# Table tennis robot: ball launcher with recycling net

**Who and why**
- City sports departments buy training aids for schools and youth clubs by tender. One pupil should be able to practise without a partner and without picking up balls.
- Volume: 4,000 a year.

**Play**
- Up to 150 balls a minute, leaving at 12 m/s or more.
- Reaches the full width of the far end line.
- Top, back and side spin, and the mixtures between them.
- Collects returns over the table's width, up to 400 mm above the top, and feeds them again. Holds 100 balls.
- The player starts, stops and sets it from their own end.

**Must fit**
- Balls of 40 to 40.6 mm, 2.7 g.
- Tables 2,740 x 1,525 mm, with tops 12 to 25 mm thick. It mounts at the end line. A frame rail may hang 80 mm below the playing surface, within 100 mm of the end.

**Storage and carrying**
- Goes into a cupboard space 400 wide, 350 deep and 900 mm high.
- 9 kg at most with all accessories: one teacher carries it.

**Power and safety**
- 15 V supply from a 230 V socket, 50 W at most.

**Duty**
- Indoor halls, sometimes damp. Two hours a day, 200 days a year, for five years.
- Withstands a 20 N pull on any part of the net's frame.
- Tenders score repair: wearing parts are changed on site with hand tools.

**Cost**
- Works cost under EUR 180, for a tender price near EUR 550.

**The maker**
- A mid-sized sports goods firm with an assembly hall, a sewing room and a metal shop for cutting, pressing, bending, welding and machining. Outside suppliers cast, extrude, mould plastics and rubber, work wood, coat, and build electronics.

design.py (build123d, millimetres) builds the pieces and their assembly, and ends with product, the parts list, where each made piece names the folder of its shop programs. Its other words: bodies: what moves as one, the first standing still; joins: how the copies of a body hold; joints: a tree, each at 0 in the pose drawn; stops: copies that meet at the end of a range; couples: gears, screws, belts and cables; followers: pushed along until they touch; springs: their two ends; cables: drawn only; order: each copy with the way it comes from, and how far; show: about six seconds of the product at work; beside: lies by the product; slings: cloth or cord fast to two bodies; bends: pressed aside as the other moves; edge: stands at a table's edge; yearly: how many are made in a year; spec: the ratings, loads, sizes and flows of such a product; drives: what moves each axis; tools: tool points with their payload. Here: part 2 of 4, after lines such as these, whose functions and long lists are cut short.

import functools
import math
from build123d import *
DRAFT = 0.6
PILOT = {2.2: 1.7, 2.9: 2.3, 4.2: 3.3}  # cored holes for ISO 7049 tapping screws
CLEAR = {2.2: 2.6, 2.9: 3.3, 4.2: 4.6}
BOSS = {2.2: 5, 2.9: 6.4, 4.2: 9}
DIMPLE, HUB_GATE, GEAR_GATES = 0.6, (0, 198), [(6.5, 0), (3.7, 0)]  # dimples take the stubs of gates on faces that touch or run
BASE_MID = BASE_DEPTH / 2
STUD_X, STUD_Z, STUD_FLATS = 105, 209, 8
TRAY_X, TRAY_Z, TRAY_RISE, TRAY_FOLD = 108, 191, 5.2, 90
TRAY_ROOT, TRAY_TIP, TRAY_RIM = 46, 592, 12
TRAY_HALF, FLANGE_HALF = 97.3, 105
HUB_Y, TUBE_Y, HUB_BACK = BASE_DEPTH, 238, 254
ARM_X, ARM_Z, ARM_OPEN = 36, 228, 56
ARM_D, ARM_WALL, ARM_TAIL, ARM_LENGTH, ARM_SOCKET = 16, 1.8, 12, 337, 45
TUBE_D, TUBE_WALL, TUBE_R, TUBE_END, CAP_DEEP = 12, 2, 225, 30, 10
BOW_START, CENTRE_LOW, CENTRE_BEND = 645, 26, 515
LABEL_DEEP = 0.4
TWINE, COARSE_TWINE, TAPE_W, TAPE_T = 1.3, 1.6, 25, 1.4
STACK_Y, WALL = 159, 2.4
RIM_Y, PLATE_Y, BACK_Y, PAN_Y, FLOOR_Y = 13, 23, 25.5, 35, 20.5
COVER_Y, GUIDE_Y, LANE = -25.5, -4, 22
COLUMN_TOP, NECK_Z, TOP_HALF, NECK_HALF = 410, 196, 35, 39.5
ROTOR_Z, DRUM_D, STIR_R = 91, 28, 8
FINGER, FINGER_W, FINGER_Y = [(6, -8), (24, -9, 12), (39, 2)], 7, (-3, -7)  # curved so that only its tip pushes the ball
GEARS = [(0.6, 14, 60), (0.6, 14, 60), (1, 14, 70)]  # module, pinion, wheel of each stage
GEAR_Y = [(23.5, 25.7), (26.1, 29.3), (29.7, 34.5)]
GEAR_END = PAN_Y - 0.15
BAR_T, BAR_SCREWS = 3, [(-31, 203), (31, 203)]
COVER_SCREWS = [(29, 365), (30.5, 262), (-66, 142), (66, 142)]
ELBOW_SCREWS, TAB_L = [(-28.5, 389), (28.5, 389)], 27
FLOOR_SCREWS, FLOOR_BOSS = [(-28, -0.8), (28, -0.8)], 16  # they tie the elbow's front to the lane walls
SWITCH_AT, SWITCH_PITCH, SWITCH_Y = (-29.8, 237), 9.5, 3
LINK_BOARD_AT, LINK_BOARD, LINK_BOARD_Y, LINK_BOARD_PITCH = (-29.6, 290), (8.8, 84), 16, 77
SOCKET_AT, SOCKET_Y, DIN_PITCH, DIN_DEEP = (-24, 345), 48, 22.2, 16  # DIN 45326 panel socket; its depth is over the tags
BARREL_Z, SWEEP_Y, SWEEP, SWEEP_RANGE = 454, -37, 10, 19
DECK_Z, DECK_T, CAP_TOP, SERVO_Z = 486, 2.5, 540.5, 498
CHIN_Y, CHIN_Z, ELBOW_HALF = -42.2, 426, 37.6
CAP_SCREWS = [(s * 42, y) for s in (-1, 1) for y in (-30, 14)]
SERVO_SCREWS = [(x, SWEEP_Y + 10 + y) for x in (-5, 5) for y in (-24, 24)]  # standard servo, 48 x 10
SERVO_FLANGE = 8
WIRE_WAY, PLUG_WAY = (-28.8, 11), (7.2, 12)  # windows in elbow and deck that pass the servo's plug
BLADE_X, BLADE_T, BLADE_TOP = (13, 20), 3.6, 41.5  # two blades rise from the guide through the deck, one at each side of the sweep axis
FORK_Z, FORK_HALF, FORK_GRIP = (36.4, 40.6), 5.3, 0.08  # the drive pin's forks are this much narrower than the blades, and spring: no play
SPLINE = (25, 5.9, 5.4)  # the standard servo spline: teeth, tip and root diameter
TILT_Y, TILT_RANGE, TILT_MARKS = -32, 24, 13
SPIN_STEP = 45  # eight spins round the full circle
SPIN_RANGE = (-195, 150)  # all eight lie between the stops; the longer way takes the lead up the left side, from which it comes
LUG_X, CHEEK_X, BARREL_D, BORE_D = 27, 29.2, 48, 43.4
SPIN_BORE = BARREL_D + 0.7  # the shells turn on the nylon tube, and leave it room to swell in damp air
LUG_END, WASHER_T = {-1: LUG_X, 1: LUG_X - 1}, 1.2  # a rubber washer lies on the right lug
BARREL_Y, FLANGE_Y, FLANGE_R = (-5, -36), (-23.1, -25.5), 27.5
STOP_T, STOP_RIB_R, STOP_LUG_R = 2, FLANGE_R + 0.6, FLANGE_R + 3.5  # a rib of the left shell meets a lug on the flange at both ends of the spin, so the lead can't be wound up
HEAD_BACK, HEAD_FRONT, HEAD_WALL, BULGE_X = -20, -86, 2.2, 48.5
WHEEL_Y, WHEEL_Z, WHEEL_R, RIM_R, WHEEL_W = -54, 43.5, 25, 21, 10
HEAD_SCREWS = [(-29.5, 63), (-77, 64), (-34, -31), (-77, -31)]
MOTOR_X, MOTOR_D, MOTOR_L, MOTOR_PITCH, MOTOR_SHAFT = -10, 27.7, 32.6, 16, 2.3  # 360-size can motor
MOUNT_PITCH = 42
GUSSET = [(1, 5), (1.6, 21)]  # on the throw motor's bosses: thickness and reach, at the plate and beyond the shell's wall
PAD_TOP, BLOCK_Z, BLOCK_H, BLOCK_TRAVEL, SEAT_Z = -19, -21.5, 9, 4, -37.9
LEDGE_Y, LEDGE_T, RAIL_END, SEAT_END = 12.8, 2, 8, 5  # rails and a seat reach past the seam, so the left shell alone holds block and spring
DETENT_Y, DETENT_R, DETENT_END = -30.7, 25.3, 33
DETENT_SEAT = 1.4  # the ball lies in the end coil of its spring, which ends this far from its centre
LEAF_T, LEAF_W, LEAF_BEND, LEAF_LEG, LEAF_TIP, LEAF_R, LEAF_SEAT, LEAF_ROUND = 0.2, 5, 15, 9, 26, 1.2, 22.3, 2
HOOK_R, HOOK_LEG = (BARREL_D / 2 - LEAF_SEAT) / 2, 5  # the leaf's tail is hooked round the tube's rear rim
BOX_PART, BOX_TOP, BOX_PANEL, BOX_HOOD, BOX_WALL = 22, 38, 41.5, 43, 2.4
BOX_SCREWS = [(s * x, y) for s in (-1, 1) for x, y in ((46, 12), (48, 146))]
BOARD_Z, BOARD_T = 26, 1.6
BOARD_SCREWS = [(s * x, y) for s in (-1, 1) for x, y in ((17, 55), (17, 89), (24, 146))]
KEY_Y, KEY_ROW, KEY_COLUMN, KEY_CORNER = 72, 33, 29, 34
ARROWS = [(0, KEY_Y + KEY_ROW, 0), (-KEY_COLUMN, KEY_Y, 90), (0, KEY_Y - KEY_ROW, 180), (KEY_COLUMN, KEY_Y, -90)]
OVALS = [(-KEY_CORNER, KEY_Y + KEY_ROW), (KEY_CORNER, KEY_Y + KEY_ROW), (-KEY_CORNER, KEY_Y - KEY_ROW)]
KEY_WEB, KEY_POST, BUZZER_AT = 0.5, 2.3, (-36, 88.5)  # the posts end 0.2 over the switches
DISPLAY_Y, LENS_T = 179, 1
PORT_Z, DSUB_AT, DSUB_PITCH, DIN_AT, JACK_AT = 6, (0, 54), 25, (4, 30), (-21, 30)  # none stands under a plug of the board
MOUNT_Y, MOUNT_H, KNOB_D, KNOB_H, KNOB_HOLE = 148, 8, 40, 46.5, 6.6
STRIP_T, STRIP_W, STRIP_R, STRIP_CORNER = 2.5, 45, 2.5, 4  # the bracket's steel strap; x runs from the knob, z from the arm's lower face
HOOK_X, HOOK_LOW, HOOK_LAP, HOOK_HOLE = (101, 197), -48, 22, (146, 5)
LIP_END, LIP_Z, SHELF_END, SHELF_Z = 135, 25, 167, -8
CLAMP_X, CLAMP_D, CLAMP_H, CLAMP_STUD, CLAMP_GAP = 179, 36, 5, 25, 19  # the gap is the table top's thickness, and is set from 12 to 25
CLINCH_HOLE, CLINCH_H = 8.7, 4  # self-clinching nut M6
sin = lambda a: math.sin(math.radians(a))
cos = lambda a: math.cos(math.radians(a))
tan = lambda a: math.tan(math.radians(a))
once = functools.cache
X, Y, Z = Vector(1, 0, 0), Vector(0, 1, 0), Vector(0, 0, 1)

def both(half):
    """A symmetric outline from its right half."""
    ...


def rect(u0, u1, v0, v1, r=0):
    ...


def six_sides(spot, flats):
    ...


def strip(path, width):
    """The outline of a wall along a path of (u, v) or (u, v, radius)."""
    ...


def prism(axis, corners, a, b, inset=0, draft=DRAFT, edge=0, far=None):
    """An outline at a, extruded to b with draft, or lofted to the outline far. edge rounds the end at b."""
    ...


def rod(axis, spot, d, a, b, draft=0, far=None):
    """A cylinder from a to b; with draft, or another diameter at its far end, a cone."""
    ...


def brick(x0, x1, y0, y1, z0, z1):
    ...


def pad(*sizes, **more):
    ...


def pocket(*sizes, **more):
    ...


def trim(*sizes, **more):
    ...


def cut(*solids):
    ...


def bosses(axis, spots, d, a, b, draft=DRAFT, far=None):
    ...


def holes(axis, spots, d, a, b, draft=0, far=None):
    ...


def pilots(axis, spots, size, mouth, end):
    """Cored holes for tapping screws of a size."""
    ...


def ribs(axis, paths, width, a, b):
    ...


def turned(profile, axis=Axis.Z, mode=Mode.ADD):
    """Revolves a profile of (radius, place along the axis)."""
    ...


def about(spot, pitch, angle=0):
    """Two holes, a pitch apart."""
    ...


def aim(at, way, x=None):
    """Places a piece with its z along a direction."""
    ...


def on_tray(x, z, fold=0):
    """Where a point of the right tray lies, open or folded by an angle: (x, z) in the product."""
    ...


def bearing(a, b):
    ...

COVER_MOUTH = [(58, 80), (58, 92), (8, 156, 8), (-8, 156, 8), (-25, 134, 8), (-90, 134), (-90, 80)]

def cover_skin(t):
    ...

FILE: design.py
@once
def make_clear_cover():
    """Closes the lane, and flares into a hood over the feed motor. At the right it runs down to a point,
    whose slanted edge presses a rising ball back into the race, or sheds it."""
    with BuildPart() as p:
        add(cover_skin(0))
        cut(cover_skin(2))
        pocket("y", COVER_MOUTH, COVER_Y - 1, RIM_Y + 1)
        inside = [prism("x", [(COVER_Y + 1, 160), (-21.9, NECK_Z + 2), (-21.9, COLUMN_TOP - 1), (COVER_Y + 1, COLUMN_TOP - 1)], -1, 1, draft=0)]
        inside += [prism("y", rect(-30, 30, z - 0.9, z + 0.9), COVER_Y, -7) - rod("z", (0, 0), 43, z - 2, z + 2) for z in (272, 316, 360, 398)]
        add([solid for shape in inside for solid in (shape & cover_skin(1)).solids()])
        for spots, end in ((COVER_SCREWS[:2], PLATE_Y), (COVER_SCREWS[2:], FLOOR_Y)):
            add([rod("y", spot, 6.5, COVER_Y, end, 0.52) - (rod("y", spot, 8, COVER_Y - 1, 0) - cover_skin(1)) for spot in spots])
            pilots("y", spots, 2.9, end, end - 20)
    return p.part


BAR_EDGE = both([(48, STUD_Z - 22, 6), (54, STUD_Z - 13, 6), (STUD_X - 3, STUD_Z - 13, 1.5), (STUD_X - 3, STUD_Z + 2.6, 2.9), (STUD_X + 3, STUD_Z + 2.6, 2.9),
                 (STUD_X + 3, STUD_Z - 13, 1.5), (STUD_X + 14, STUD_Z - 13, 3), (STUD_X + 14, STUD_Z + 13, 6), (54, STUD_Z + 13, 6), (44, STUD_Z + 22, 6)])


@once
def make_mounting_bar():
    with BuildPart() as p:
        pad("z", BAR_EDGE, 0, BAR_T, draft=0)
        holes("z", BAR_SCREWS, 3.4, 0, BAR_T)
    return p.part


def gear_teeth(module, count, y0, y1):
    """Involute teeth of 20 degrees between two depths of the gear pan. In a gear, z is -y, and a tooth points along +x."""
    pitch, base, tip, root = module * count / 2, module * count / 2 * cos(20), module * (count / 2 + 1), module * (count / 2 - 1.25)
    involute = lambda r: (a := math.acos(min(base / r, 1))) and math.degrees(math.tan(a) - a)
    half = lambda r: 90 / count - math.degrees(0.09 * module / pitch) + involute(pitch) - involute(r)
    at = lambda r, a: (r * cos(a), r * sin(a), -y0)
    low, edges = max(base, root), []
    for k in range(count):
        a = 360 * k / count
        for s in (-1, 1):
            edges.append(Edge.make_three_point_arc(*[at(r, a + s * half(r)) for r in (low, (low + tip) / 2, tip)]))
            edges += [Edge.make_line(at(root, a + s * half(low)), at(low, a + s * half(low)))] if low > root else []
        edges += [Edge.make_line(at(tip, a - half(tip)), at(tip, a + half(tip))), Edge.make_line(at(root, a + half(low)), at(root, a + 360 / count - half(low)))]
    extrude(Face(Wire(edges)), y1 - y0, dir=(0, 0, -1))


@once
def make_pinion():
    with BuildPart() as p:
        gear_teeth(*GEARS[0][:2], PLATE_Y + 0.3, GEAR_Y[1][1])
        holes("z", [(0, 0)], MOTOR_SHAFT - 0.08, -PLATE_Y, -PAN_Y)
    return p.part


def transfer_gear(stage, end):
    """The wheel of one stage on the pinion of the next."""
    with BuildPart() as p:
        gear_teeth(*GEARS[stage][::2], *GEAR_Y[stage])
        gear_teeth(*GEARS[stage + 1][:2], GEAR_Y[stage][1], end)
        bosses("z", [(0, 0)], 6, -GEAR_Y[stage][0], -PLATE_Y - 0.2)
        holes("z", [(0, 0)], 3.2, -PLATE_Y, -PAN_Y)
        face, inward = ((-GEAR_Y[0][0], -DIMPLE), (-end, DIMPLE))[stage]
        holes("z", [GEAR_GATES[stage]], 2.8, face, face + inward, draft=15)
    return p.part


@once
def make_first_gear():
    return transfer_gear(0, GEAR_Y[2][0] - 0.15)


@once
def make_second_gear():
    return transfer_gear(1, GEAR_END)


HUB_FACE, SQUARE, ROTOR_FRONT = FLOOR_Y - 0.3, 7, 12.2
FINGERS = (90, 210, 330)
STIRRERS = [(STIR_R * cos(a), STIR_R * sin(a)) for a in FINGERS]


@once
def make_main_gear():
    with BuildPart() as p:
        gear_teeth(*GEARS[2][::2], *GEAR_Y[2])
        cut(rod("z", (0, 0), 61, -GEAR_Y[2][0], -GEAR_Y[2][0] - 1.6, 3) - rod("z", (0, 0), 16, -GEAR_Y[2][0], -PAN_Y, -3))
        bosses("z", [(0, 0)], 14.2, -GEAR_Y[2][0], -HUB_FACE)
        bosses("z", [(0, 0)], 16, -GEAR_Y[2][0], -PLATE_Y - 0.2)
        bosses("z", [(0, 0)], 14.2, -GEAR_Y[2][1], -GEAR_END)
        pad("z", rect(-SQUARE / 2, SQUARE / 2, -SQUARE / 2, SQUARE / 2, 0.8), -HUB_FACE, 5 - HUB_FACE)
        holes("z", [(0, 0)], 9, -PAN_Y, -HUB_FACE - 3, draft=DRAFT)
        holes("z", [(0, 0)], PILOT[2.9], -HUB_FACE - 3, 5 - HUB_FACE)
    return p.part


@once
def make_rotor():
    """A drum that keeps the balls out in the race, three fingers at its front that carry them up, and three spigots for the stirring springs."""
    back, front = (-y for y in FINGER_Y)
    finger = [(u, v, FINGER_W / 2 - 0.1 if k in (2, 3) else r) for k, (u, v, r) in enumerate(strip(FINGER, FINGER_W))]
    with BuildPart() as p:
        bosses("z", [(0, 0)], DRUM_D, back, -HUB_FACE)
        holes("z", [(0, 0)], DRUM_D - 2 * WALL, -HUB_FACE, back, draft=DRAFT)
        bosses("z", [(0, 0)], 13, back, -HUB_FACE)
        bosses("z", [(0, 0)], DRUM_D, back, front)
        add([Rot(0, 0, a) * prism("z", finger, back, front) for a in FINGERS])
        bosses("z", STIRRERS, 5.8, front, front + 6, draft=0)  # the coils open 0.2 over these
        holes("z", STIRRERS, 2.4, front + 6, front, draft=DRAFT)
        holes("z", [(0, 0)], 6.8, front, -ROTOR_FRONT, draft=DRAFT)
        pocket("z", rect(-SQUARE / 2, SQUARE / 2, -SQUARE / 2, SQUARE / 2, 0.6), -HUB_FACE, 5 + DIMPLE - HUB_FACE, inset=-0.05)  # deeper than the gear's square, for the stub of its gate
        holes("z", [(0, 0)], CLEAR[2.9], -HUB_FACE, -ROTOR_FRONT)
    return p.part


SPRINGS = {"stirring": (0.8, 7.2, 36), "check": (1.1, 7, 28), "block": (1, 10, BLOCK_Z - 2.2 - SEAT_Z), "detent": (0.5, 3.9, DETENT_END - DETENT_R - DETENT_SEAT)}  # wire, outside, fitted length


def coil(name):
    wire, outer, length = SPRINGS[name]
    with BuildPart() as p:
        turned([(outer / 2 - wire, 0), (outer / 2, 0), (outer / 2, length), (outer / 2 - wire, length)])
    return p.part


make_stirring_spring, make_check_spring = once(lambda: coil("stirring")), once(lambda: coil("check"))
make_block_spring, make_detent_spring = once(lambda: coil("block")), once(lambda: coil("detent"))


@once
def make_link_board():
    with BuildPart() as p:
        pad("z", rect(-LINK_BOARD[0] / 2, LINK_BOARD[0] / 2, -LINK_BOARD[1] / 2, LINK_BOARD[1] / 2), 0, BOARD_T, draft=0)
        holes("z", about((0, 0), LINK_BOARD_PITCH, 90), CLEAR[2.2], 0, BOARD_T)
    return p.part


# ---------------------------------------------------------------- elbow, sweep and cap

FLANGE_EDGE = lambda front: both([(39, front, 12), (39, 47.5, 12)])
ELBOW_TAB = BACK_Y + 2.3
ELBOW_BACK = (ELBOW_TAB + 0.4, 45)


def flange(front, a, b):
    """The outline that elbow, deck and cap share, with its four ears."""
    pad("z", FLANGE_EDGE(front), a, b)
    bosses("z", CAP_SCREWS, 9, a, b)


def plug_way(x, y):
    return rect(x - PLUG_WAY[0] / 2, x + PLUG_WAY[0] / 2, y - PLUG_WAY[1] / 2, y + PLUG_WAY[1] / 2, 1)


def elbow_skin(t):
    front = COVER_Y - 0.2
    side = [(ELBOW_TAB, COLUMN_TOP), (ELBOW_BACK[1] + 2.2, DECK_Z + 10), (-70, DECK_Z + 10), (-70, CHIN_Z), (front - 0.4, CHIN_Z, 11), (front, COLUMN_TOP)]
    with BuildPart() as p:
        pad("x", side, -40, 40, inset=t, draft=0)
        trim("z", both([(ELBOW_HALF, -80), (ELBOW_HALF, ELBOW_BACK[1], 10)]), DECK_Z, COLUMN_TOP, inset=t, far=both([(TOP_HALF, -80), (TOP_HALF, ELBOW_BACK[0], 4)]))
    return p.part


def duct(t):
    """The way of the balls from the lane up and forward, grown by t."""
    r = 46
    side = [(-30, COLUMN_TOP - 1), (21.5, COLUMN_TOP - 1), (20.8, BARREL_Z + LANE - 0.4, r), (-30, BARREL_Z + LANE)]
    shape = prism("x", side, -30, 30, inset=-t, draft=0) & prism("z", rect(-LANE - 0.7, LANE + 0.7, -40, 40), COLUMN_TOP, DECK_Z, inset=-t)
    return shape & prism("z", rect(-60, 60, -21, 60), COLUMN_TOP, DECK_Z, draft=1)


@once
def make_elbow():
    with BuildPart() as p:
        add(elbow_skin(0))
        flange(-70, DECK_Z, DECK_Z - DECK_T)
        bosses("z", CAP_SCREWS, BOSS[2.9], DECK_Z - 1, DECK_Z - 10)
        add(prism("z", rect(-32, 32, BACK_Y, ELBOW_TAB), COLUMN_TOP, COLUMN_TOP - TAB_L, draft=0.5))
        bosses("z", [(0, SWEEP_Y)], 9, CHIN_Z + 1, CHIN_Z - 4)
        cut(elbow_skin(2.2))
        trim("z", rect(-60, 60, CHIN_Y, 70), COLUMN_TOP - TAB_L - 1, DECK_Z + 1, draft=0.5, inset=-0.37)
        add(duct(2.2))
        cut(duct(0))
        holes("z", [(0, SWEEP_Y)], 5.3, CHIN_Z - 5, CHIN_Z + 4)
        pilots("z", CAP_SCREWS, 2.9, DECK_Z, DECK_Z - 10)
        pocket("z", plug_way(*WIRE_WAY), COLUMN_TOP + 2.2, COLUMN_TOP)
        holes("z", FLOOR_SCREWS, CLEAR[2.9], COLUMN_TOP, COLUMN_TOP + 2.2)
        holes("y", ELBOW_SCREWS, CLEAR[2.9], 20, 32)
    return p.part


DECK_FRONT, DECK_TOP = -62.5, DECK_Z + DECK_T


@once
def make_servo_deck():
    """Lies between elbow and cap: the guide's upper bearing, and four posts for the servo."""
    with BuildPart() as p:
        flange(DECK_FRONT, DECK_Z, DECK_TOP)
        bosses("z", [(0, SWEEP_Y)], 11, DECK_Z, BARREL_Z + 25.9)
        ribs("z", [[(x, -10), (x, 25)] for x in (3.3 - ELBOW_HALF, ELBOW_HALF - 3.3)], 1.6, DECK_Z, DECK_Z - 2)  # locate it in the elbow
        bosses("z", SERVO_SCREWS, BOSS[2.9], DECK_TOP, SERVO_Z + SERVO_FLANGE)
        pilots("z", SERVO_SCREWS, 2.9, SERVO_Z + SERVO_FLANGE, DECK_TOP)
        holes("z", [(0, SWEEP_Y)], 6.4, BARREL_Z + 25, DECK_TOP, draft=DRAFT)
        holes("z", CAP_SCREWS, CLEAR[2.9], DECK_Z, DECK_TOP)
        pocket("z", plug_way(WIRE_WAY[0] + 1.3, WIRE_WAY[1]), DECK_Z, DECK_TOP)
        for s in (-1, 1):  # the guide's blades swing in these
            pocket("z", rect(s * (BLADE_X[0] - 3), s * (BLADE_X[1] + 1.5), SWEEP_Y - 10.5, SWEEP_Y + 10.5, 2), DECK_Z, DECK_TOP)
    return p.part


CAP_BACK = (45, 36)


@once
def make_cap():
    """Its round front leaves the head 2.5 of room at full tilt and sweep, in every spin."""
    low, high = both([(36.5, DECK_FRONT + 2.3, 24), (36.5, CAP_BACK[0], 10)]), both([(26, -52.2, 24), (26, CAP_BACK[1], 10)])
    with BuildPart() as p:
        flange(DECK_FRONT, DECK_TOP, DECK_TOP + DECK_T)
        pad("z", low, DECK_TOP, CAP_TOP, far=high, edge=6)
        pocket("z", low, DECK_TOP, CAP_TOP - 2.2, inset=2.2, far=high, edge=4)
        holes("z", CAP_SCREWS, CLEAR[2.9], DECK_TOP, DECK_TOP + DECK_T)
    return p.part


CHEEK_R = 13
JOURNALS = [(6, 36), (5, -31)]  # diameter and end
JOURNAL_CORES = [(2.1, end, math.copysign(21, end)) for _, end in JOURNALS]


@once
def make_pivot_guide():
    """A gimbal round the ball's way: journals above and below, and two cheeks for the head. The origin is on the sweep axis."""
    back, bar = 4.5, TILT_Y + BARREL_Y[0] * cos(TILT_RANGE) + BARREL_D / 2 * sin(TILT_RANGE) + 0.05
    ring, front = rect(-29.7, 29.7, -25, 25, 2.5), TILT_Y - CHEEK_R
    side = [(back, -26), (back, 26), (bar, 26), (bar, CHEEK_R), (front, CHEEK_R, CHEEK_R - 0.1), (front, -CHEEK_R, CHEEK_R - 0.1), (bar, -CHEEK_R), (bar, -26)]
    with BuildPart() as p:
        pad("y", ring, 0, front - 1, draft=0.52)
        pad("y", ring, 0, back, draft=0.52)
        opening = rect(-LUG_X - 0.18, LUG_X + 0.18, -LANE - 0.5, LANE + 0.5, 0.8)
        pocket("y", opening, front - 1, back, draft=0.52)
        trim("x", [(y, z + math.copysign(0.2, z) * (y == bar and abs(z) == CHEEK_R), *r) for y, z, *r in side], -35, 35, draft=0)
        for s in (-1, 1):  # rails that keep the ball in the middle
            pad("y", rect(s * LANE, s * 28, -1.2, 1.2), back, bar + 4)
        for s, (d, end) in zip((1, -1), JOURNALS):
            bosses("z", [(0, 0)], 8.6, s * 24, s * 25.7, draft=0)
            bosses("z", [(0, 0)], d, s * 25.7, end, draft=0)
        blade = both([(BLADE_T / 2, 24), (BLADE_T / 2, BLADE_TOP - 1), (BLADE_T / 2 - 0.6, BLADE_TOP)])
        for s in (-1, 1):  # each blade has a lead-in, and a gusset to the front
            x = s * sum(BLADE_X) / 2
            pad("x", blade, s * BLADE_X[0], s * BLADE_X[1], draft=0)
            pad("y", rect(x - 1.1, x + 1.1, 24, 31), 0, -18, far=rect(x - 0.9, x + 0.9, 24, 25.2))
        cut(*[rod("z", (0, 0), *core, 0.52) for core in JOURNAL_CORES])
        holes("x", [(TILT_Y, 0)], 5.7, -35, 35)
        for s in (-1, 1):
            holes("x", [(TILT_Y, 0)], 16.6, s * CHEEK_X, s * 35)
        marks = [-TILT_RANGE + 2 * TILT_RANGE * k / (TILT_MARKS - 1) for k in range(TILT_MARKS)]
        cut(*[Pos(0, TILT_Y) * Rot(a, 0, 0) * brick(CHEEK_X - 0.1, 35, -9.5 - (k % 3 > 0), -CHEEK_R - 1, -0.2, 0.2) for k, a in enumerate(marks)])  # the tilt scale
    return p.part


def spline(z0, z1, less=0):
    """The servo's spline between two levels, less in diameter."""
    teeth, *sizes = SPLINE
    return prism("z", [((sizes[k % 2] - less) / 2 * cos(180 * k / teeth), (sizes[k % 2] - less) / 2 * sin(180 * k / teeth)) for k in range(2 * teeth)], z0, z1, draft=0)


@once
def make_drive_pin():
    """A hub on the servo's spline with two sprung forks, which pinch the guide's blades and turn it by a pure couple.
    It is trapped between servo and journal. z is measured from the barrel."""
    top, (low, high), reach, half = SERVO_Z - BARREL_Z - 0.3, FORK_Z, BLADE_X[1] - 0.3, (BLADE_T - FORK_GRIP) / 2
    with BuildPart() as p:
        pad("z", rect(-reach, reach, -FORK_HALF, FORK_HALF, 1.5), low, high)
        bosses("z", [(0, 0)], 10.2, high, top)
        for s in (-1, 1):
            pocket("z", rect(s * 5.4, s * 15, -half - 0.55, half + 0.55, 1), low, high)
            pocket("z", rect(s * 12, s * (reach + 1), -half, half), low, high, draft=0)
        cut(spline(top, top - 2.9, 0.06))
        holes("z", [(0, 0)], 6.2, top, top - 0.4, far=5.2)
        holes("z", [(0, 0)], 4.4, low, top, draft=-DRAFT)
    return p.part


# ---------------------------------------------------------------- head

WHEEL_AT = (WHEEL_Y, WHEEL_Z)
MOUNT_SCREWS, THROW_SCREWS = about(WHEEL_AT, MOUNT_PITCH), about(WHEEL_AT, MOTOR_PITCH, 90)
LEAD_EXIT = (0, -72.6)


@once
def head_skin(t):
    """The right half of the head, set in by t: the body, and the bulge that gives the motor room."""
    face = [(-5, 74.2), (23.5, 73.4, 8), (35.5, 2, 60), (34, -22, 14), (21, -39.6, 10), (-5, -40.4)]
    bulge = [(WHEEL_Y - 22, 2), (WHEEL_Y + 22, 2), (WHEEL_Y + 22, WHEEL_Z + 22, 21.9), (WHEEL_Y - 22, WHEEL_Z + 22, 21.9)]
    body = prism("y", face, -10, -96, inset=t, draft=0) & prism("x", rect(HEAD_FRONT, HEAD_BACK, -50, 90), 0, 45, inset=t, draft=1.2)
    body = body.fillet(4.5 - t, [e for e in body.edges() if (e @ 0.5).X > 1 and abs((e % 0.5).Y) < 0.5])
    hump = prism("x", bulge, 15, BULGE_X - t, inset=t, draft=5, edge=4.5 - t)
    hump &= prism("y", [(0, -40), (5, -40), (BULGE_X + 6, 38), (BULGE_X + 6, 90), (0, 90)], -10, -96, inset=t, draft=0)
    return body + hump


def gusset(y, z):
    """Braces a boss of the throw motor above and below, against the blow of each ball."""
    near, far = (rect(y - t / 2, y + t / 2, z - reach, z + reach) for t, reach in GUSSET)
    return prism("x", near, -MOTOR_X, 36, far=far)


def head_shell(motor_side):
    """Built as the right shell; the left one is its mirror image, with the motor's seat, the detent and the spin's stop."""
    inside = [prism("x", rect(FLANGE_Y[1] - 2.4, FLANGE_Y[1] - 0.3, -30, 30), 36, 0)]  # the tube's front bearing
    inside += [rod("x", spot, 6.6 if motor_side else 10.2, 36, 0, DRAFT) for spot in HEAD_SCREWS]
    slot = rect(WHEEL_Y - 8.3, WHEEL_Y + 8.3, BLOCK_Z - BLOCK_H - BLOCK_TRAVEL, BLOCK_Z)
    inside += [prism("x", slot, 36, 12.4, inset=-2.1) - prism("x", slot, 12.4, 36) - prism("x", slot, 12.4, 13.3, inset=-0.8, draft=45)]
    inside += [prism("x", rect(WHEEL_Y + y - 1, WHEEL_Y + y + 1, -42, SEAT_Z + 3), 36, end) for y, end in ((-6, 0), (0, 5.3), (6, 0))]  # round the block's spring
    ledge = BLOCK_Z - BLOCK_H + LEDGE_T + 0.4
    hook = [(LEDGE_Y - 1.4, ledge + 2), (LEDGE_Y + 2.1, ledge + 2), (LEDGE_Y + 2.1, -42), (LEDGE_Y + 0.45, -42), (LEDGE_Y + 0.45, ledge), (LEDGE_Y - 1.4, ledge)]
    rails = [prism("x", [(WHEEL_Y + s * y, z) for y, z in hook], -RAIL_END, 36, draft=-DRAFT) for s in (-1, 1)]
    seat = rect(WHEEL_Y - 4.6, WHEEL_Y + 4.6, SEAT_Z - 2.3, SEAT_Z - 0.2)
    if motor_side:
        inside += rails
        inside += [rod("x", spot, 7, 48, -MOTOR_X, DRAFT) for spot in MOUNT_SCREWS]
        inside += [gusset(*spot) for spot in MOUNT_SCREWS]
        inside += [rod("x", (DETENT_Y, 0), 7.8, 36, SPIN_BORE / 2 + 0.1, DRAFT)]
        inside += [prism("x", rect(FLANGE_Y[1] - 1, HEAD_BACK, -STOP_T / 2, STOP_T / 2), STOP_RIB_R, 36, draft=-DRAFT)]  # the spin's stop, from the bearing to the rear wall
    with BuildPart() as p:
        add(head_skin(0))
        ring = [(0, HEAD_FRONT + 2), (31, HEAD_FRONT + 2), (30.5, HEAD_FRONT - 0.6), (25.2, HEAD_FRONT - 1.2), (24.7, HEAD_FRONT - 4), (0, HEAD_FRONT - 5)]
        turned(ring, Axis.Y)
        turned([(0, HEAD_BACK - 2), (27.2, HEAD_BACK - 2), (26.7, HEAD_BACK + 5.5), (0, HEAD_BACK + 7)], Axis.Y)
        cut(brick(-40, 0, 0, -100, -40, 40), head_skin(HEAD_WALL).cut(*inside))
        holes("y", [(0, 0)], SPIN_BORE, 0, BARREL_Y[1] - 1)
        holes("y", [(0, 0)], 44.6, -70, -100)
        holes("z", [LEAD_EXIT], 5, -45, -36)
        if motor_side:
            bosses("x", HEAD_SCREWS, 4.8, 0, -1.2, draft=3)
            lead_in = [(0, SEAT_Z + 1.1), (0, 0), (-RAIL_END, 0), (-RAIL_END, ledge + 1), (3 - RAIL_END, ledge - 1.5), (3 - RAIL_END, SEAT_Z + 1.2)]
            add([rail & prism("y", lead_in, 0, HEAD_FRONT, draft=0) for rail in rails])
            pad("x", seat, 0, -SEAT_END)
            pilots("x", HEAD_SCREWS, 2.9, -1.2, 21.5)
            pilots("x", MOUNT_SCREWS, 2.9, -MOTOR_X, 17 - MOTOR_X)
            holes("x", [(DETENT_Y, 0)], 4.3, BARREL_D / 2 - 1, DETENT_END, draft=0.52)
            mirror(about=Plane.YZ, mode=Mode.REPLACE)
        else:
            holes("x", HEAD_SCREWS, 6.6, 40, 3.5, draft=DRAFT)
            holes("x", HEAD_SCREWS, CLEAR[2.9], 0, 3.5)
            holes("x", HEAD_SCREWS, 5, 0, 1.4, draft=3)
            pocket("x", seat, 0, SEAT_END + 0.15, inset=-0.25)
    return p.part


@once
def make_right_shell():
    return head_shell(False)


@once
def make_left_shell():
    return head_shell(True)


LEAF_PLACE = Rot(0, -57, 0)  # high in the bore, between two grooves, where its hook passes the guide at full tilt
LEAF_AT = LEAF_PLACE * aim((LEAF_SEAT - LEAF_T, BARREL_Y[0], 0), X, -Y)


def leaf_seat():
    return LEAF_PLACE * prism("y", rect(18, LEAF_SEAT, -LEAF_W / 2 - 0.6, LEAF_W / 2 + 0.6), BARREL_Y[1], 7, far=rect(18, LEAF_SEAT, -LEAF_W / 2 - 0.1, LEAF_W / 2 + 0.1))

def stop_lug():
    """The outline of the lug on the flange: its flanks lie where the left shell's rib stands at the two ends of the spin."""
    flanks = [[(-r * cos(a) - s * STOP_T / 2 * sin(a), -r * sin(a) + s * STOP_T / 2 * cos(a)) for r in (FLANGE_R - 1, STOP_LUG_R)] for a, s in zip(SPIN_RANGE, (1, -1))]
    return flanks[0] + flanks[1][::-1]


@once
def make_discharge_tube():
    """The head turns on it. Two lugs hang it in the guide; its grooves take the detent, and a third lug, on its flange, ends the spin."""
    r = BARREL_D / 2
    with BuildPart() as p:
        turned([(0, BARREL_Y[0]), (r, BARREL_Y[0]), (r, FLANGE_Y[0] + 0.1), (FLANGE_R, FLANGE_Y[0] - 0.1), (FLANGE_R, FLANGE_Y[1]), (r, FLANGE_Y[1]), (r - 0.12, BARREL_Y[1]), (0, BARREL_Y[1])], Axis.Y)
        pad("y", stop_lug(), FLANGE_Y[1] + STOP_T, FLANGE_Y[1])
        for s in (-1, 1):
            pad("x", [(6.5, -6.5, 6.4), (6.5, 6.5, 6.4), (-9, 6.5, 2), (-9, -6.5, 2)], s * 20, s * LUG_END[s], draft=1)
        pad("x", rect(-CHEEK_R - 1.1, -CHEEK_R - 0.2, -0.5, 0.5), 23, CHEEK_X - 0.5)  # the scale's pointer
        holes("y", [(0, 0)], BORE_D + 0.9, BARREL_Y[1], 7, draft=DRAFT)
        holes("y", [((DETENT_R + 0.2) * cos(a), (DETENT_R + 0.2) * sin(a)) for a in range(0, 360, SPIN_STEP)], 4.4, BARREL_Y[1], FLANGE_Y[1] - 2.8)
        cut(leaf_seat())
        holes("x", [(0, 0)], 4.95, -30, 30)
    return p.part


@once
def make_discharge_spring():
    """Holds the next ball off the wheel: a ball on the far wall of the bore bends it 2.5, with 0.3 N. It is glued in its groove, and the hook
    at its tail takes the balls' drag and the lift at that end. It lies on z = 0 along x, and its tip bends down."""
    arc = lambda r, a: (LEAF_LEG + r * sin(a), -LEAF_R + r * cos(a))
    tip = lambda r: (arc(r, LEAF_BEND)[0] + LEAF_TIP * cos(LEAF_BEND), arc(r, LEAF_BEND)[1] - LEAF_TIP * sin(LEAF_BEND))
    with BuildPart() as p:
        with BuildSketch(Plane.XZ):
            with BuildLine():
                for r in (LEAF_R, LEAF_R + LEAF_T):
                    Line((0, r - LEAF_R), arc(r, 0))
                    ThreePointArc(arc(r, 0), arc(r, LEAF_BEND / 2), arc(r, LEAF_BEND))
                    Line(arc(r, LEAF_BEND), tip(r))
                eye = LEAF_T + HOOK_R
                for r in (HOOK_R, eye):
                    ThreePointArc((0, eye - r), (-r, eye), (0, eye + r))
                    Line((0, eye + r), (HOOK_LEG, eye + r))
                Line((HOOK_LEG, eye + HOOK_R), (HOOK_LEG, 2 * eye))
                Line(tip(LEAF_R), tip(LEAF_R + LEAF_T))
            make_face()
        extrude(amount=LEAF_W / 2, both=True)
        fillet(p.edges().filter_by(lambda e: e.length < 2 * LEAF_T and (e @ 0).X > LEAF_LEG + LEAF_TIP / 2), LEAF_ROUND)
    return p.part


MOUNT_T = 1
MOUNT_EDGE = both([(MOUNT_PITCH / 2 + 3.6, -3.5, 2), (MOUNT_PITCH / 2 + 3.6, 3.5, 2), (0, 15, 10)]) + [(0, -15, 10)]
MOUNT_HOLES = [((0, 0), 8.2)] + [(s, 2.8) for s in about((0, 0), MOTOR_PITCH, 90)] + [(s, 3.2) for s in about((0, 0), MOUNT_PITCH)]


@once
def make_motor_plate():
    with BuildPart() as p:
        pad("z", MOUNT_EDGE, 0, MOUNT_T, draft=0)
        cut(*[rod("z", spot, d, 0, MOUNT_T) for spot, d in MOUNT_HOLES])
    return p.part


PIN_D, PIN_COLLAR, PIN_BACK, PIN_END, WHEEL_HUB = 6, 9, MOTOR_X + 2.8, 8.8, 9  # along the wheel's axis from its middle
PIN_TAP, PIN_BORE, WHEEL_GATE = 6.5, 2.28, 7


@once
def make_wheel_pin():
    """Pressed on the motor's shaft down to a feeler of 0.3 on the motor's boss, which leaves the wheel 1.6 from the mount screws. The wheel is screwed against its collar."""
    with BuildPart() as p:
        turned([(0, PIN_BACK), (PIN_COLLAR / 2, PIN_BACK), (PIN_COLLAR / 2, 0), (PIN_D / 2, 0), (PIN_D / 2, PIN_END - 0.4), (PIN_D / 2 - 0.4, PIN_END), (0, PIN_END)])
        holes("z", [(0, 0)], PIN_BORE, PIN_BACK, PIN_END)
        holes("z", [(0, 0)], 3, PIN_END, PIN_END - PIN_TAP)
    return p.part


@once
def make_wheel():
    """The tyre is pushed up to a lip on the side away from the motor."""
    w, lip = WHEEL_W / 2, 1.2
    with BuildPart() as p:
        turned([(PIN_D / 2 + 0.03, 0), (RIM_R - 2.1, 0), (RIM_R - 1.9, -w), (RIM_R - 0.1, -w), (RIM_R, w), (RIM_R + lip, w), (RIM_R + lip, w + lip), (RIM_R - 1.9, w + lip), (RIM_R - 2.1, 2.2),
                (5.6, 2.2), (5.4, WHEEL_HUB), (PIN_D / 2 + 0.13, WHEEL_HUB)])
        fillet([e for e in p.edges().filter_by(GeomType.CIRCLE) if e.radius > 5 and abs(e.arc_center.Z - 1.1) < 1.2], 1)
        for s in (-1, 1):  # two ribs, for balance; one takes the gate, clear of the washer
            pad("z", rect(s * 4, s * (WHEEL_GATE + 1.4), -1.1, 1.1, 0.9), 2, WHEEL_HUB)
    return p.part


@once
def make_tyre():
    w = WHEEL_W / 2
    with BuildPart() as p:
        turned([(RIM_R - 0.1, -w), (WHEEL_R - 0.8, -w), (WHEEL_R, 0.8 - w), (WHEEL_R, w - 0.8), (WHEEL_R - 0.8, w), (RIM_R - 0.1, w)])
    return p.part


@once
def make_friction_block():
    """Slides toward the wheel in slots of both shells; its ledges go under the rails of the left one. The origin is the middle of its top."""
    edge = both([(12.2, -11, 1), (12.2, -8), (17, -8, 1), (17, 8, 1), (12.2, 8), (12.2, 11, 1)])
    with BuildPart() as p:
        pad("z", edge, -BLOCK_H, -0.05)
        pad("z", rect(-10.5, 10.5, -LEDGE_Y, LEDGE_Y, 1), -BLOCK_H, LEDGE_T - BLOCK_H)
        pocket("z", edge, -BLOCK_H, -2.2, inset=1.8)
        bosses("z", [(0, 0)], 7.6, -2.2, -6)
        holes("z", [(0, 0)], 4.2, -6, -2.2, draft=DRAFT)
    return p.part


@once
def make_block_pad():
    """The concave rubber face, with a lead-in at both ends."""
    top, r = PAD_TOP - BLOCK_Z, 22
    with BuildPart() as p:
        pad("z", rect(-10, 10, -10.5, 10.5, 1), -0.05, top + 3, draft=2)
        cut(Pos(0, 0, top + r) * rod("y", (0, 0), 2 * r, -11, 11), *[Pos(0, 0, top + r) * rod("y", (0, 0), 2 * r, s * 6, s * 11, far=2 * r + 2.6) for s in (-1, 1)])
    return p.part


KNOB = dict(d=16, high=9, neck=5.5, shank=1.5, thread=5.7)


@once
def make_tilt_knob():
    """Knurled brass; it squeezes the right cheek against the washer on the tube's lug. Its face is z = 0."""
    r, end = KNOB["d"] / 2, -KNOB["shank"] - KNOB["thread"]
    with BuildPart() as p:
        turned([(0, KNOB["high"]), (r - 0.6, KNOB["high"]), (r, KNOB["high"] - 0.6), (r, 0.6), (r - 0.6, 0), (KNOB["neck"] / 2, 0), (KNOB["neck"] / 2, -KNOB["shank"]),
                (1.5, -KNOB["shank"]), (1.5, -KNOB["shank"] - 1.2), (2, -KNOB["shank"] - 1.2), (2, end + 0.5), (1.5, end), (0, end)])
    return p.part


# ---------------------------------------------------------------- control box

BOX_EDGE = both([(57, 0, 12), (62, 138, 25), (37, 210, 12)])
BEZEL = both([(42, 156, 6), (29, 203, 6)])
BOX_LABELS = [rect(-48, 48, 6.5, 21, 2), rect(-48, 48, 132, 150, 2)]
KEY_SHAPES = {"arrow": both([(6.2, -7.5, 1), (6.2, 1.5), (9, 1.5, 0.8), (0, 10.5, 1)]), "square": rect(-6.8, 6.8, -7.5, 7.5, 1.2), "oval": both([(0, -10.2, 12), (13.6, 0, 5.5), (0, 10.2, 12)])}
KEY_SKIRTS = {**KEY_SHAPES, "arrow": both([(7.5, -7.5, 1), (7.5, 3, 1), (0, 10.5, 1)])}
KEYS = [("arrow", *a) for a in ARROWS] + [("square", 0, KEY_Y, 0)] + [("oval", x, y, 0) for x, y in OVALS]
BOARD_EDGE = both([(40, 22), (50, 28), (52, 136), (40, 138), (40, 156), (33, 202)])
BOARD_TOP = BOARD_Z + BOARD_T
DSUB_SCREWS, DIN_SCREWS = about(DSUB_AT, DSUB_PITCH), about(DIN_AT, DIN_PITCH)


@once
def make_box_front():
    plateau, under = both([(51, 24, 6), (54, 128, 6)]), BOX_PANEL - BOX_WALL
    with BuildPart() as p:
        pad("z", BOX_EDGE, BOX_PART, BOX_TOP, draft=3, edge=4)
        pad("z", plateau, BOX_TOP, BOX_PANEL, draft=15, edge=1.2)
        pad("z", BEZEL, BOX_TOP, BOX_HOOD, inset=-1.8, draft=15, edge=0.8)
        cut(*[prism("z", label, BOX_TOP, BOX_TOP - LABEL_DEEP, draft=15) for label in BOX_LABELS])
        pocket("z", BOX_EDGE, BOX_PART, BOX_TOP - BOX_WALL, inset=BOX_WALL, draft=3, edge=1.8)
        pocket("z", plateau, BOX_TOP - BOX_WALL, under, inset=1.8, draft=15)
        pocket("z", BEZEL, BOX_TOP - BOX_WALL, BOX_HOOD - BOX_WALL, draft=15)
        pocket("z", BEZEL, BOX_HOOD, BOX_HOOD - LENS_T, inset=1.2, draft=0)
        pocket("z", rect(-28, 28, DISPLAY_Y - 17, DISPLAY_Y + 17, 1), BOX_HOOD, BOX_HOOD - BOX_WALL, draft=0)
        cut(*[Pos(x, y) * Rot(0, 0, a) * prism("z", KEY_SHAPES[shape], under - 1, BOX_PANEL + 1, inset=-0.3, draft=0) for shape, x, y, a in KEYS])
        for spots, low in ((BOX_SCREWS, BOX_PART), (BOARD_SCREWS[:2] + BOARD_SCREWS[3:5], BOARD_TOP), (BOARD_SCREWS[2::3], BOARD_TOP)):
            top = under if 24 < spots[-1][1] < 128 else BOX_TOP - BOX_WALL
            bosses("z", spots, BOSS[2.9], top, low)
            pilots("z", spots, 2.9, low, BOX_TOP - BOX_WALL + 1)
        add(prism("z", BOX_EDGE, BOX_PART, BOX_PART - 1.5, inset=1.35, draft=0) - prism("z", BOX_EDGE, BOX_PART, BOX_PART - 1.5, inset=BOX_WALL, draft=0))  # lip
    return p.part


@once
def make_box_back():
    ports = rect(-33, 33, 16, 68, 5)
    niche = both([(31, 184.5, 3), (25, 201, 3)])  # behind the display, for the type plate
    with BuildPart() as p:
        pad("z", BOX_EDGE, BOX_PART, 0, draft=3, edge=4)
        bosses("z", [(0, MOUNT_Y)], 66, 0, -MOUNT_H, draft=10)
        pocket("z", BOX_EDGE, BOX_PART, BOX_WALL, inset=BOX_WALL, draft=3, edge=1.8)
        pocket("z", BOX_EDGE, BOX_PART, BOX_PART - 1.7, inset=1.2, draft=0)
        holes("z", [(0, MOUNT_Y)], 62, BOX_WALL, BOX_WALL - MOUNT_H, draft=10)
        pad("z", ports, BOX_WALL, PORT_Z + BOX_WALL, inset=-BOX_WALL, draft=3)
        pocket("z", ports, 0, PORT_Z, draft=3)
        pad("z", niche, BOX_WALL, 4 + BOX_WALL, inset=-BOX_WALL, draft=10)
        pocket("z", niche, 0, 4, draft=10)
        bosses("z", [(0, MOUNT_Y)], 13, BOX_WALL - MOUNT_H, 4)
        holes("z", [(0, MOUNT_Y)], 6.95, -MOUNT_H, 4)
        bosses("z", BOX_SCREWS, 10.6, BOX_WALL, BOX_PART)
        holes("z", BOX_SCREWS, 6.8, 0, BOX_PART - 3, draft=DRAFT)
        holes("z", BOX_SCREWS, CLEAR[2.9], BOX_PART - 3, BOX_PART)
        bosses("z", DSUB_SCREWS + DIN_SCREWS, BOSS[2.2], PORT_Z + 1, PORT_Z + 7)
        pilots("z", DSUB_SCREWS + DIN_SCREWS, 2.2, PORT_Z, PORT_Z + 7)
        holes("z", [BUZZER_AT] + [spot for a in (0, 60, 120) for spot in about(BUZZER_AT, 10, a)], 2.5, 0, BOX_WALL)
        holes("z", [DIN_AT], 15.4, PORT_Z, PORT_Z + 3)
        holes("z", [JACK_AT], 8.2, PORT_Z, PORT_Z + 3)
        pocket("z", rect(-9.7, 9.7, DSUB_AT[1] - 5.7, DSUB_AT[1] + 5.7, 1), PORT_Z, PORT_Z + 3, draft=0)
    return p.part


def key(shape):
    """A silicone key that hangs by a thin web in its skirt, which stands on the board round the switch. z = 0 is the board's top."""
    shoulder, top = BOX_PANEL - BOX_WALL - BOARD_TOP, BOX_PANEL + 2.5 - BOARD_TOP
    with BuildPart() as p:
        pad("z", KEY_SKIRTS[shape], 0, shoulder, inset=-2.3, draft=1)
        pad("z", KEY_SHAPES[shape], shoulder, top, draft=1, edge=0.6)
        pocket("z", KEY_SKIRTS[shape], 0, shoulder - KEY_WEB, inset=-1.4, draft=1)
        bosses("z", [(0, 0)], 5, shoulder - KEY_WEB, KEY_POST)
    return p.part


make_arrow_key, make_square_key, make_oval_key = once(lambda: key("arrow")), once(lambda: key("square")), once(lambda: key("oval"))


@once
def make_lens():
    with BuildPart() as p:
        pad("z", BEZEL, 0, LENS_T, inset=1.5, draft=0)
    return p.part


@once
def make_control_board():
    with BuildPart() as p:
        pad("z", BOARD_EDGE, 0, BOARD_T, draft=0)
        holes("z", BOARD_SCREWS, 3.2, 0, BOARD_T)
    return p.part


STRIP_Z = -MOUNT_H - STRIP_T
HEEL = (4.95, 4)
KNOB_FOOT = (MOUNT_Y - KNOB_D / 2, STRIP_Z - KNOB_H)
BOX_TILT = -bearing(HEEL, KNOB_FOOT) - math.degrees(math.asin(HEEL[1] / math.dist(HEEL, KNOB_FOOT)))
BOX_LIFT = HEEL[1] - HEEL[0] * sin(BOX_TILT) - HEEL[1] * cos(BOX_TILT)
HOOK_FOOT = (HOOK_X[0] + STRIP_T + STRIP_R, STRIP_W / 2)
BOX_SWIVEL = bearing((0, 0), HOOK_FOOT) + math.degrees(math.asin((-(HOOK_LOW + KNOB_H) / tan(BOX_TILT) - KNOB_D / 2) / math.hypot(*HOOK_FOOT)))
HOOK_LINE = [(LIP_END, LIP_Z - STRIP_T / 2), (HOOK_X[0] + STRIP_T / 2, LIP_Z - STRIP_T / 2), (HOOK_X[0] + STRIP_T / 2, HOOK_LOW + STRIP_T / 2),
             (HOOK_X[1] - STRIP_T / 2, HOOK_LOW + STRIP_T / 2), (HOOK_X[1] - STRIP_T / 2, SHELF_Z - STRIP_T / 2), (SHELF_END, SHELF_Z - STRIP_T / 2)]
BOX_ARM_LINE = [(-STRIP_W / 2, STRIP_T / 2), (HOOK_X[0] - STRIP_T / 2, STRIP_T / 2), (HOOK_X[0] - STRIP_T / 2, -HOOK_LAP)]


def strap(line):
    """Steel strap, bent along a middle line of (x, z), with the corners of both ends rounded."""
    path = [line[0], *[(*corner, STRIP_R + STRIP_T / 2) for corner in line[1:-1]], line[-1]]
    solid = prism("y", strip(path, STRIP_T), -STRIP_W / 2, STRIP_W / 2, draft=0)
    add(solid.fillet(STRIP_CORNER, solid.edges().filter_by(lambda e: abs(e.length - STRIP_T) < 1e-4)))


@once
def make_box_arm():
    """Carries the box on its knob. Its end is bent down and lies on the hook's back."""
    with BuildPart() as p:
        strap(BOX_ARM_LINE)
        holes("z", [(0, 0)], KNOB_HOLE, 0, STRIP_T)
    return p.part


@once
def make_box_bracket():
    """A hook for the table's side: its lip lies on the top, its floor passes under the table's frame, and the screw in its shelf bears on the top from below."""
    with BuildPart() as p:
        strap(HOOK_LINE)
        holes("z", [(HOOK_HOLE[0], 0)], HOOK_HOLE[1], HOOK_LOW, HOOK_LOW + STRIP_T)
        holes("z", [(CLAMP_X, 0)], CLINCH_HOLE, SHELF_Z, SHELF_Z - STRIP_T)
    return p.part


# ---------------------------------------------------------------- bought parts

def lathe(profile, bore=0):
    with BuildPart() as p:
        turned([(bore / 2, profile[0][1])] + profile + [(bore / 2, profile[-1][1])])
    return p.part


@once
def make_tapping_screw(d, length):
    return lathe([(d * 0.1, -length), (d / 2, d * 0.8 - length), (d / 2, 0), (d * 0.95, 0), (d * 0.95, d * 0.48), (d * 0.62, d * 0.83)]) - cross_recess(d, d * 0.83)


def cross_recess(d, top):
    return [brick(-u, u, -v, v, top - d * 0.35, top + 1) for u, v in ((d * 0.45, d * 0.1), (d * 0.1, d * 0.45))]


@once
def make_pan_screw(d, length):
    head, high = {2.5: (5, 2.1), 3: (5.6, 2.4)}[d]
    return lathe([(d * 0.38, -length), (d / 2, 0.3 - length), (d / 2, 0), (head / 2, 0), (head / 2, high * 0.45), (head * 0.29, high)]) - cross_recess(d, high)


@once
def make_dowel(d, length):
    return lathe([(d * 0.4, 0), (d / 2, d / 10), (d / 2, length - d / 10), (d * 0.4, length)])


@once
def make_ring(outside, bore, z0, z1):
    return lathe([(outside / 2, z0), (outside / 2, z1)], bore)


def hexagon(flats, z0, z1):
    return prism("z", six_sides((0, 0), flats), z0, z1, draft=0)


@once
def make_nut(d, flats, high):
    return hexagon(flats, 0, high) - rod("z", (0, 0), d, 0, high)


@once
def make_stud():
    return lathe([(1.9, -20), (2.5, -19.4), (2.5, 0)]) + hexagon(STUD_FLATS, 0, 3.5)


@once
def make_wing_nut(d):
    with BuildPart() as p:
        turned([(0, 0), (d, 0), (0.8 * d, 1.3 * d), (0, 1.3 * d)])
        pad("y", both([(0.8 * d, 0.46 * d), (2.5 * d, 1.7 * d, 2), (2.5 * d, 2.6 * d, 3), (1.4 * d, 2.6 * d, 2), (0.64 * d, 1.3 * d)]), -d / 5, d / 5, draft=0)
        holes("z", [(0, 0)], d, 0, 3 * d)
    return p.part


@once
def make_rivet(grip):
    return lathe([(0.1, -grip - 2.4), (2.6, -grip - 1.5), (3.5, -grip), (2, -grip), (2, 0), (3.5, 0), (2.6, 1.5), (0.1, 2.4)])


@once
def make_snap_button():
    """A strip of spring steel inside the tube, with a domed button on one leg. Squeezed flat, it is 6.3 high for a bore of 8."""
    r = TUBE_D / 2 - TUBE_WALL - 0.6
    with BuildPart() as p:
        bosses("y", [(0, 0)], 3.9, r - 0.2, ARM_D / 2 + 1, draft=0)
        fillet(p.edges().group_by(Axis.Y)[-1], 1.8)
        pad("x", strip([(-r, 3), (-r + 1, -26, 1.6), (r - 1, -26, 1.6), (r, 3)], 0.4), -2, 2, draft=0)
        holes("y", [(0, 0)], 3.1, r - 1, ARM_D / 2 - 0.6)
    return p.part


@once
def make_clamp_screw():
    """A levelling screw whose round head is faced with rubber. z = 0 is the head's underside."""
    with BuildPart() as p:
        turned([(0, -CLAMP_STUD), (2.4, -CLAMP_STUD), (3, 0.6 - CLAMP_STUD), (3, 0), (6, 0), (CLAMP_D / 2, 1.5), (CLAMP_D / 2, CLAMP_H), (0, CLAMP_H)])
        fillet(p.edges().group_by(Axis.Z)[-1], 2)
    return p.part


@once
def make_clinch_nut():
    return lathe([(CLINCH_HOLE / 2, -0.9), (CLINCH_HOLE / 2, 0), (5.5, 0), (5.5, CLINCH_H)], 6)


@once
def make_shoulder_screw():
    """DIN 923, M4 with a shoulder 3 long."""
    return lathe([(1.6, -8), (2, -7.6), (2, -3), (2.75, -3), (2.75, 0), (4.25, 0), (4.25, 2.4)]) - brick(-5, 5, -0.5, 0.5, 1.2, 3)


@once
def make_ball(d):
    with BuildPart() as p:
        Sphere(d / 2)
    return p.part


@once
def make_motor():
    with BuildPart() as p:
        turned([(0, 2.5), (4, 2.5), (4, 0), (MOTOR_D / 2 - 1, 0), (MOTOR_D / 2, -1), (MOTOR_D / 2, -MOTOR_L), (4.5, -MOTOR_L), (4.5, -MOTOR_L - 2.2), (0, -MOTOR_L - 2.2)])
        add([brick(x - 0.25, x + 0.25, -1.4, 1.4, -MOTOR_L, -MOTOR_L - 2.4) for x in (-9, 9)])
        holes("z", [(0, 0)], MOTOR_SHAFT + 0.06, 2.5, -MOTOR_L)
        holes("z", about((0, 0), MOTOR_PITCH), 2.5, 0, -4.5)
    return p.part


@once
def make_motor_shaft():
    return lathe([(MOTOR_SHAFT / 2, 0.1 - MOTOR_L), (MOTOR_SHAFT / 2, 10.7), (MOTOR_SHAFT / 2 - 0.3, 11)])


@once
def make_servo():
    """It hangs with its output down; the origin is on the output's axis."""
    with BuildPart() as p:
        pad("z", rect(-10, 10, -10, 30, 1.5), 0, 37, draft=0)
        pad("z", rect(-9.5, 9.5, -17, 37, 1.5), SERVO_FLANGE, SERVO_FLANGE + 2.5, draft=0)
        holes("z", [(x, y - SWEEP_Y) for x, y in SERVO_SCREWS], 3.4, SERVO_FLANGE, SERVO_FLANGE + 2.5)
        holes("z", [(0, 0)], 6, 0, 8)
    return p.part


@once
def make_servo_output():
    return spline(-3.2, 0) + rod("z", (0, 0), SPLINE[1], 0, 7.9)


@once
def make_microswitch():
    """Subminiature, 19.8 x 6.4 x 10.2. From its holes the lever stands at 13, switches at 8.8, and a ball presses it to 7.8."""
    with BuildPart() as p:
        pad("y", rect(-2.9, 7.3, -9.9, 9.9, 0.5), 0, -6.4, draft=0)
        pad("y", strip([(7.2, -7.5), (7.9, -6.8), (12.85, 7)], 0.3), -1.4, -5, draft=0)
        add([brick(-2.9, -5.9, -2.2, -4.2, z - 0.25, z + 0.25) for z in (-8, 0, 8)])
        holes("y", about((0, 0), SWITCH_PITCH, 90), 2.4, 0, -6.4)
    return p.part


@once
def make_din_socket():
    pins = [(0, 0)] + [(3.5 * cos(a), 3.5 * sin(a)) for a in range(-45, 226, 45)]
    with BuildPart() as p:
        pad("z", both([(14.2, -2.5, 2), (14.2, 2.5, 2), (0, 11, 8)]) + [(0, -11, 8)], 0, 1, draft=0)
        bosses("z", [(0, 0)], 15, 0, 5 - DIN_DEEP, draft=0)
        bosses("z", pins, 1.2, 5 - DIN_DEEP, -DIN_DEEP, draft=0)
        cut(rod("z", (0, 0), 13.8, 1, -8) - rod("z", (0, 0), 11.6, 1, -8))
        holes("z", pins, 1.6, 1, -8)
        holes("z", about((0, 0), DIN_PITCH), 2.6, 0, 1)
    return p.part


@once
def make_dsub_socket():
    with BuildPart() as p:
        pad("z", rect(-15.4, 15.4, -6.25, 6.25, 1), 0, 1, draft=0)
        pad("z", both([(7.2, -4, 2), (8.5, 4, 2)]), 1, 5.8, draft=0)
        pad("z", rect(-9.4, 9.4, -5.4, 5.4, 1), 0, -8, draft=0)
        holes("z", [(2.77 * (k - n / 2 + 0.5), y) for n, y in ((5, 1.42), (4, -1.42)) for k in range(n)], 1.1, 5.8, 1)
        holes("z", about((0, 0), DSUB_PITCH), 2.8, 0, 1)
    return p.part


@once
def make_star_knob():
    with BuildPart() as p:
        turned([(0, -12), (2.5, -12), (3, -11.5), (3, 0), (8, 0), (9, KNOB_H - 14), (KNOB_D / 2, KNOB_H - 10), (KNOB_D / 2, KNOB_H), (0, KNOB_H)])
        holes("z", [(25 * sin(a), 25 * cos(a)) for a in range(30, 360, 60)], 15, KNOB_H - 14, KNOB_H)
    return p.part


@once
def make_adapter():
    with BuildPart() as p:
        pad("z", rect(-27, 27, -19, 53, 4), 0, 32, draft=0, edge=2)
        pad("z", both([(13, -14, 2), (17.6, -7, 2), (13, 0, 2)]), 32, 64, draft=0, edge=1)
        bosses("z", about((0, -7), 19), 4, 64, 83, draft=0)
        bosses("y", [(12, 12)], 7, 53, 67, far=5.5)
    return p.part


@once
def make_din_plug():
    return lathe([(6.5, -9), (6.5, 0), (8, 0), (8, 26), (5, 32), (3.5, 46)]) - rod("z", (0, 0), 12, -9, -1)


@once
def make_dc_plug():
    return lathe([(2.75, -10), (2.75, 0), (5, 0), (5, 18), (2.5, 32)]) - rod("z", (0, 0), 2.1, -10, -1)


@once
def make_grommet():
    return lathe([(3.2, -1), (3.2, 0), (2.5, 0), (2.5, 2.5), (3.3, 2.5), (2.4, 5)], 2.9)


@once
def make_display():
    with BuildPart() as p:
        pad("z", rect(-31, 31, -21, 21, 0.5), 0, 7.5, draft=0)
        pad("z", rect(-28, 28, -17, 17, 1), 7.5, 12.5, draft=0)
    return p.part


# ---------------------------------------------------------------- nets and straps: netting and webbing by the metre, as they hang

def along(points):
    """A smooth line from the first point to the last that stays inside the others' corners: t from 0 to 1 gives a point."""
    points = [Vector(p) for p in points]
    for _ in range(4):
        points = [points[0]] + [a + (b - a) * f for a, b in zip(points, points[1:]) for f in (0.25, 0.75)] + [points[-1]]
    def point(t):
        k = min(max(int(t * (len(points) - 1)), 0), len(points) - 2)
        return points[k] + (points[k + 1] - points[k]) * (t * (len(points) - 1) - k)
    return point


def ribbon(points, normals, width, thick, ruled=False):
    """A twine or a tape through points, lying square to the normals; if ruled, it runs straight from one to the next."""
    rings = []
    for k, (mid, normal) in enumerate(zip(points, normals)):
        ahead = (points[min(k + 1, len(points) - 1)] - points[max(k - 1, 0)]).normalized()
        side = normal.cross(ahead).normalized()
        rings.append(Wire.make_polygon([mid + side * (a * width / 2) + ahead.cross(side) * (b * thick / 2) for a, b in ((-1, -1), (1, -1), (1, 1), (-1, 1))]))
    return Solid.make_loft(rings, ruled)


def band(cloth, start, end, width, thick, steps, lift=0):
    """A twine or a tape on the surface cloth(u, v), from one (u, v) to another, lifted off it."""
    spots = [[a + (b - a) * k / steps for a, b in zip(start, end)] for k in range(steps + 1)]
    normals = [(cloth(u + 0.004, v) - cloth(u - 0.004, v)).cross(cloth(u, v + 0.004) - cloth(u, v - 0.004)).normalized() for u, v in spots]
    return ribbon([cloth(*spot) + normal * lift for spot, normal in zip(spots, normals)], normals, width, thick)


def spaced(line, count):
    """Places along a line at even distances."""
    points = [line(k / 200) for k in range(201)]
    run = [0]
    for a, b in zip(points, points[1:]):
        run.append(run[-1] + (b - a).length)
    return [min(range(201), key=lambda k: abs(run[k] - run[-1] * n / count)) / 200 for n in range(count + 1)]


def netting(cloth, columns, rows, d, steps=(8, 14)):
    """Twines up and across a surface."""
    return [band(cloth, (k / columns, 0), (k / columns, 1), d, d, steps[1]) for k in range(columns + 1)] + [band(cloth, (0, v), (1, v), d, d, steps[0]) for v in spaced(lambda v: cloth(0.5, v), rows)]


def flip(surface, s):
    """The surface on the right (s = 1), or its mirror image."""
    return lambda u, v: Vector(s * (p := surface(u, v)).X, p.Y, p.Z)


def on_bow(a, inward=0):
    """A point of the right bow's bend, a degrees from its start."""
    r, run = TUBE_R - inward, BOW_START + (TUBE_R - inward) * sin(a)
    return Vector(ARM_X + run * sin(ARM_OPEN), TUBE_Y - TUBE_R + r * cos(a), ARM_Z + run * cos(ARM_OPEN))


def on_centre(a, inward=0):
    return Vector(0, TUBE_Y - TUBE_R + (TUBE_R - inward) * cos(a), CENTRE_BEND + (TUBE_R - inward) * sin(a))


SLEEVE_D = TUBE_D + 2 * TAPE_T + 0.1
UNDER = SLEEVE_D / 2 + TWINE / 2
SEAM_FROM, SEAM_W = 45, 18  # from this angle on, the top binding runs under a bow's sleeve and carries the nets
FOOT_Y = BASE_MID + FLANGE_HALF - TAPE_T / 2  # the bindings stand over the trays' rims, inside the upper end of each tab
NET_Y = FOOT_Y + TAPE_T / 2 + TWINE / 2
FOOT_RISE, FOOT_FROM, FOOT_TO, NET_FRONT, SAG = 15, TRAY_ROOT + 16, TRAY_TIP - TAPE_T / 2, 93, 32
HEM = 10.5  # the netting ends this far above a binding's middle
FOOT_END = on_tray(FOOT_TO, TRAY_RIM + FOOT_RISE + HEM)


def foot_line(x):
    """The height of the rear net's lower edge: along the tray's rim, and up again in the middle."""
    x0, z0 = on_tray(FOOT_FROM, TRAY_RIM + FOOT_RISE + HEM)
    return z0 + (abs(x) - x0) * tan(TRAY_RISE) + 36 * max(1 - abs(x) / x0, 0) ** 1.5


def rear_cloth(u, v):
    """The right half of the rear net: u from the centre tube outward, v from the foot up and over to the front."""
    back, seam = 0.42, 0.68
    if v < back:
        f = v / back
        centre = Vector(0, NET_Y + (on_centre(0, UNDER).Y - NET_Y) * max(f - 0.25, 0) / 0.75, foot_line(0) + (CENTRE_BEND - foot_line(0)) * f)
    else:
        centre = on_centre(NET_FRONT * (v - back) / (1 - back), UNDER)
    if v < seam:
        f, top = v / seam, on_bow(SEAM_FROM, UNDER + TAPE_T)
        side = Vector(FOOT_END[0] + (top.X - FOOT_END[0]) * f, NET_Y + (top.Y - NET_Y) * f * f, FOOT_END[1] + (top.Z - FOOT_END[1]) * f)
    else:
        side = on_bow(SEAM_FROM + (NET_FRONT - SEAM_FROM) * (v - seam) / (1 - seam), UNDER + TAPE_T)
    at = centre + (side - centre) * u + Vector(TWINE / 2 * (1 - u), 0, 0)
    dip = foot_line(u * FOOT_END[0]) - foot_line(0) - (FOOT_END[1] - foot_line(0)) * u
    return at + Vector(0, 0, dip * max(1 - v * 2, 0) - SAG * v**3 * math.sin(math.pi * u))


FRONT_TOP = along([(2.2, 122, 703.4), (175, 122, 659), (450, 122, 646), (620, 122, 660), (720, 122, 689)])
FRONT_LOW = along([(2.2, 44, 229), (250, 44, 219), (500, 44, 243), (620, 60, 280), (693.4, 100, 304)])
FRONT_TAB = -0.085  # how far its outer edge runs on, to the binding on the tray's tip
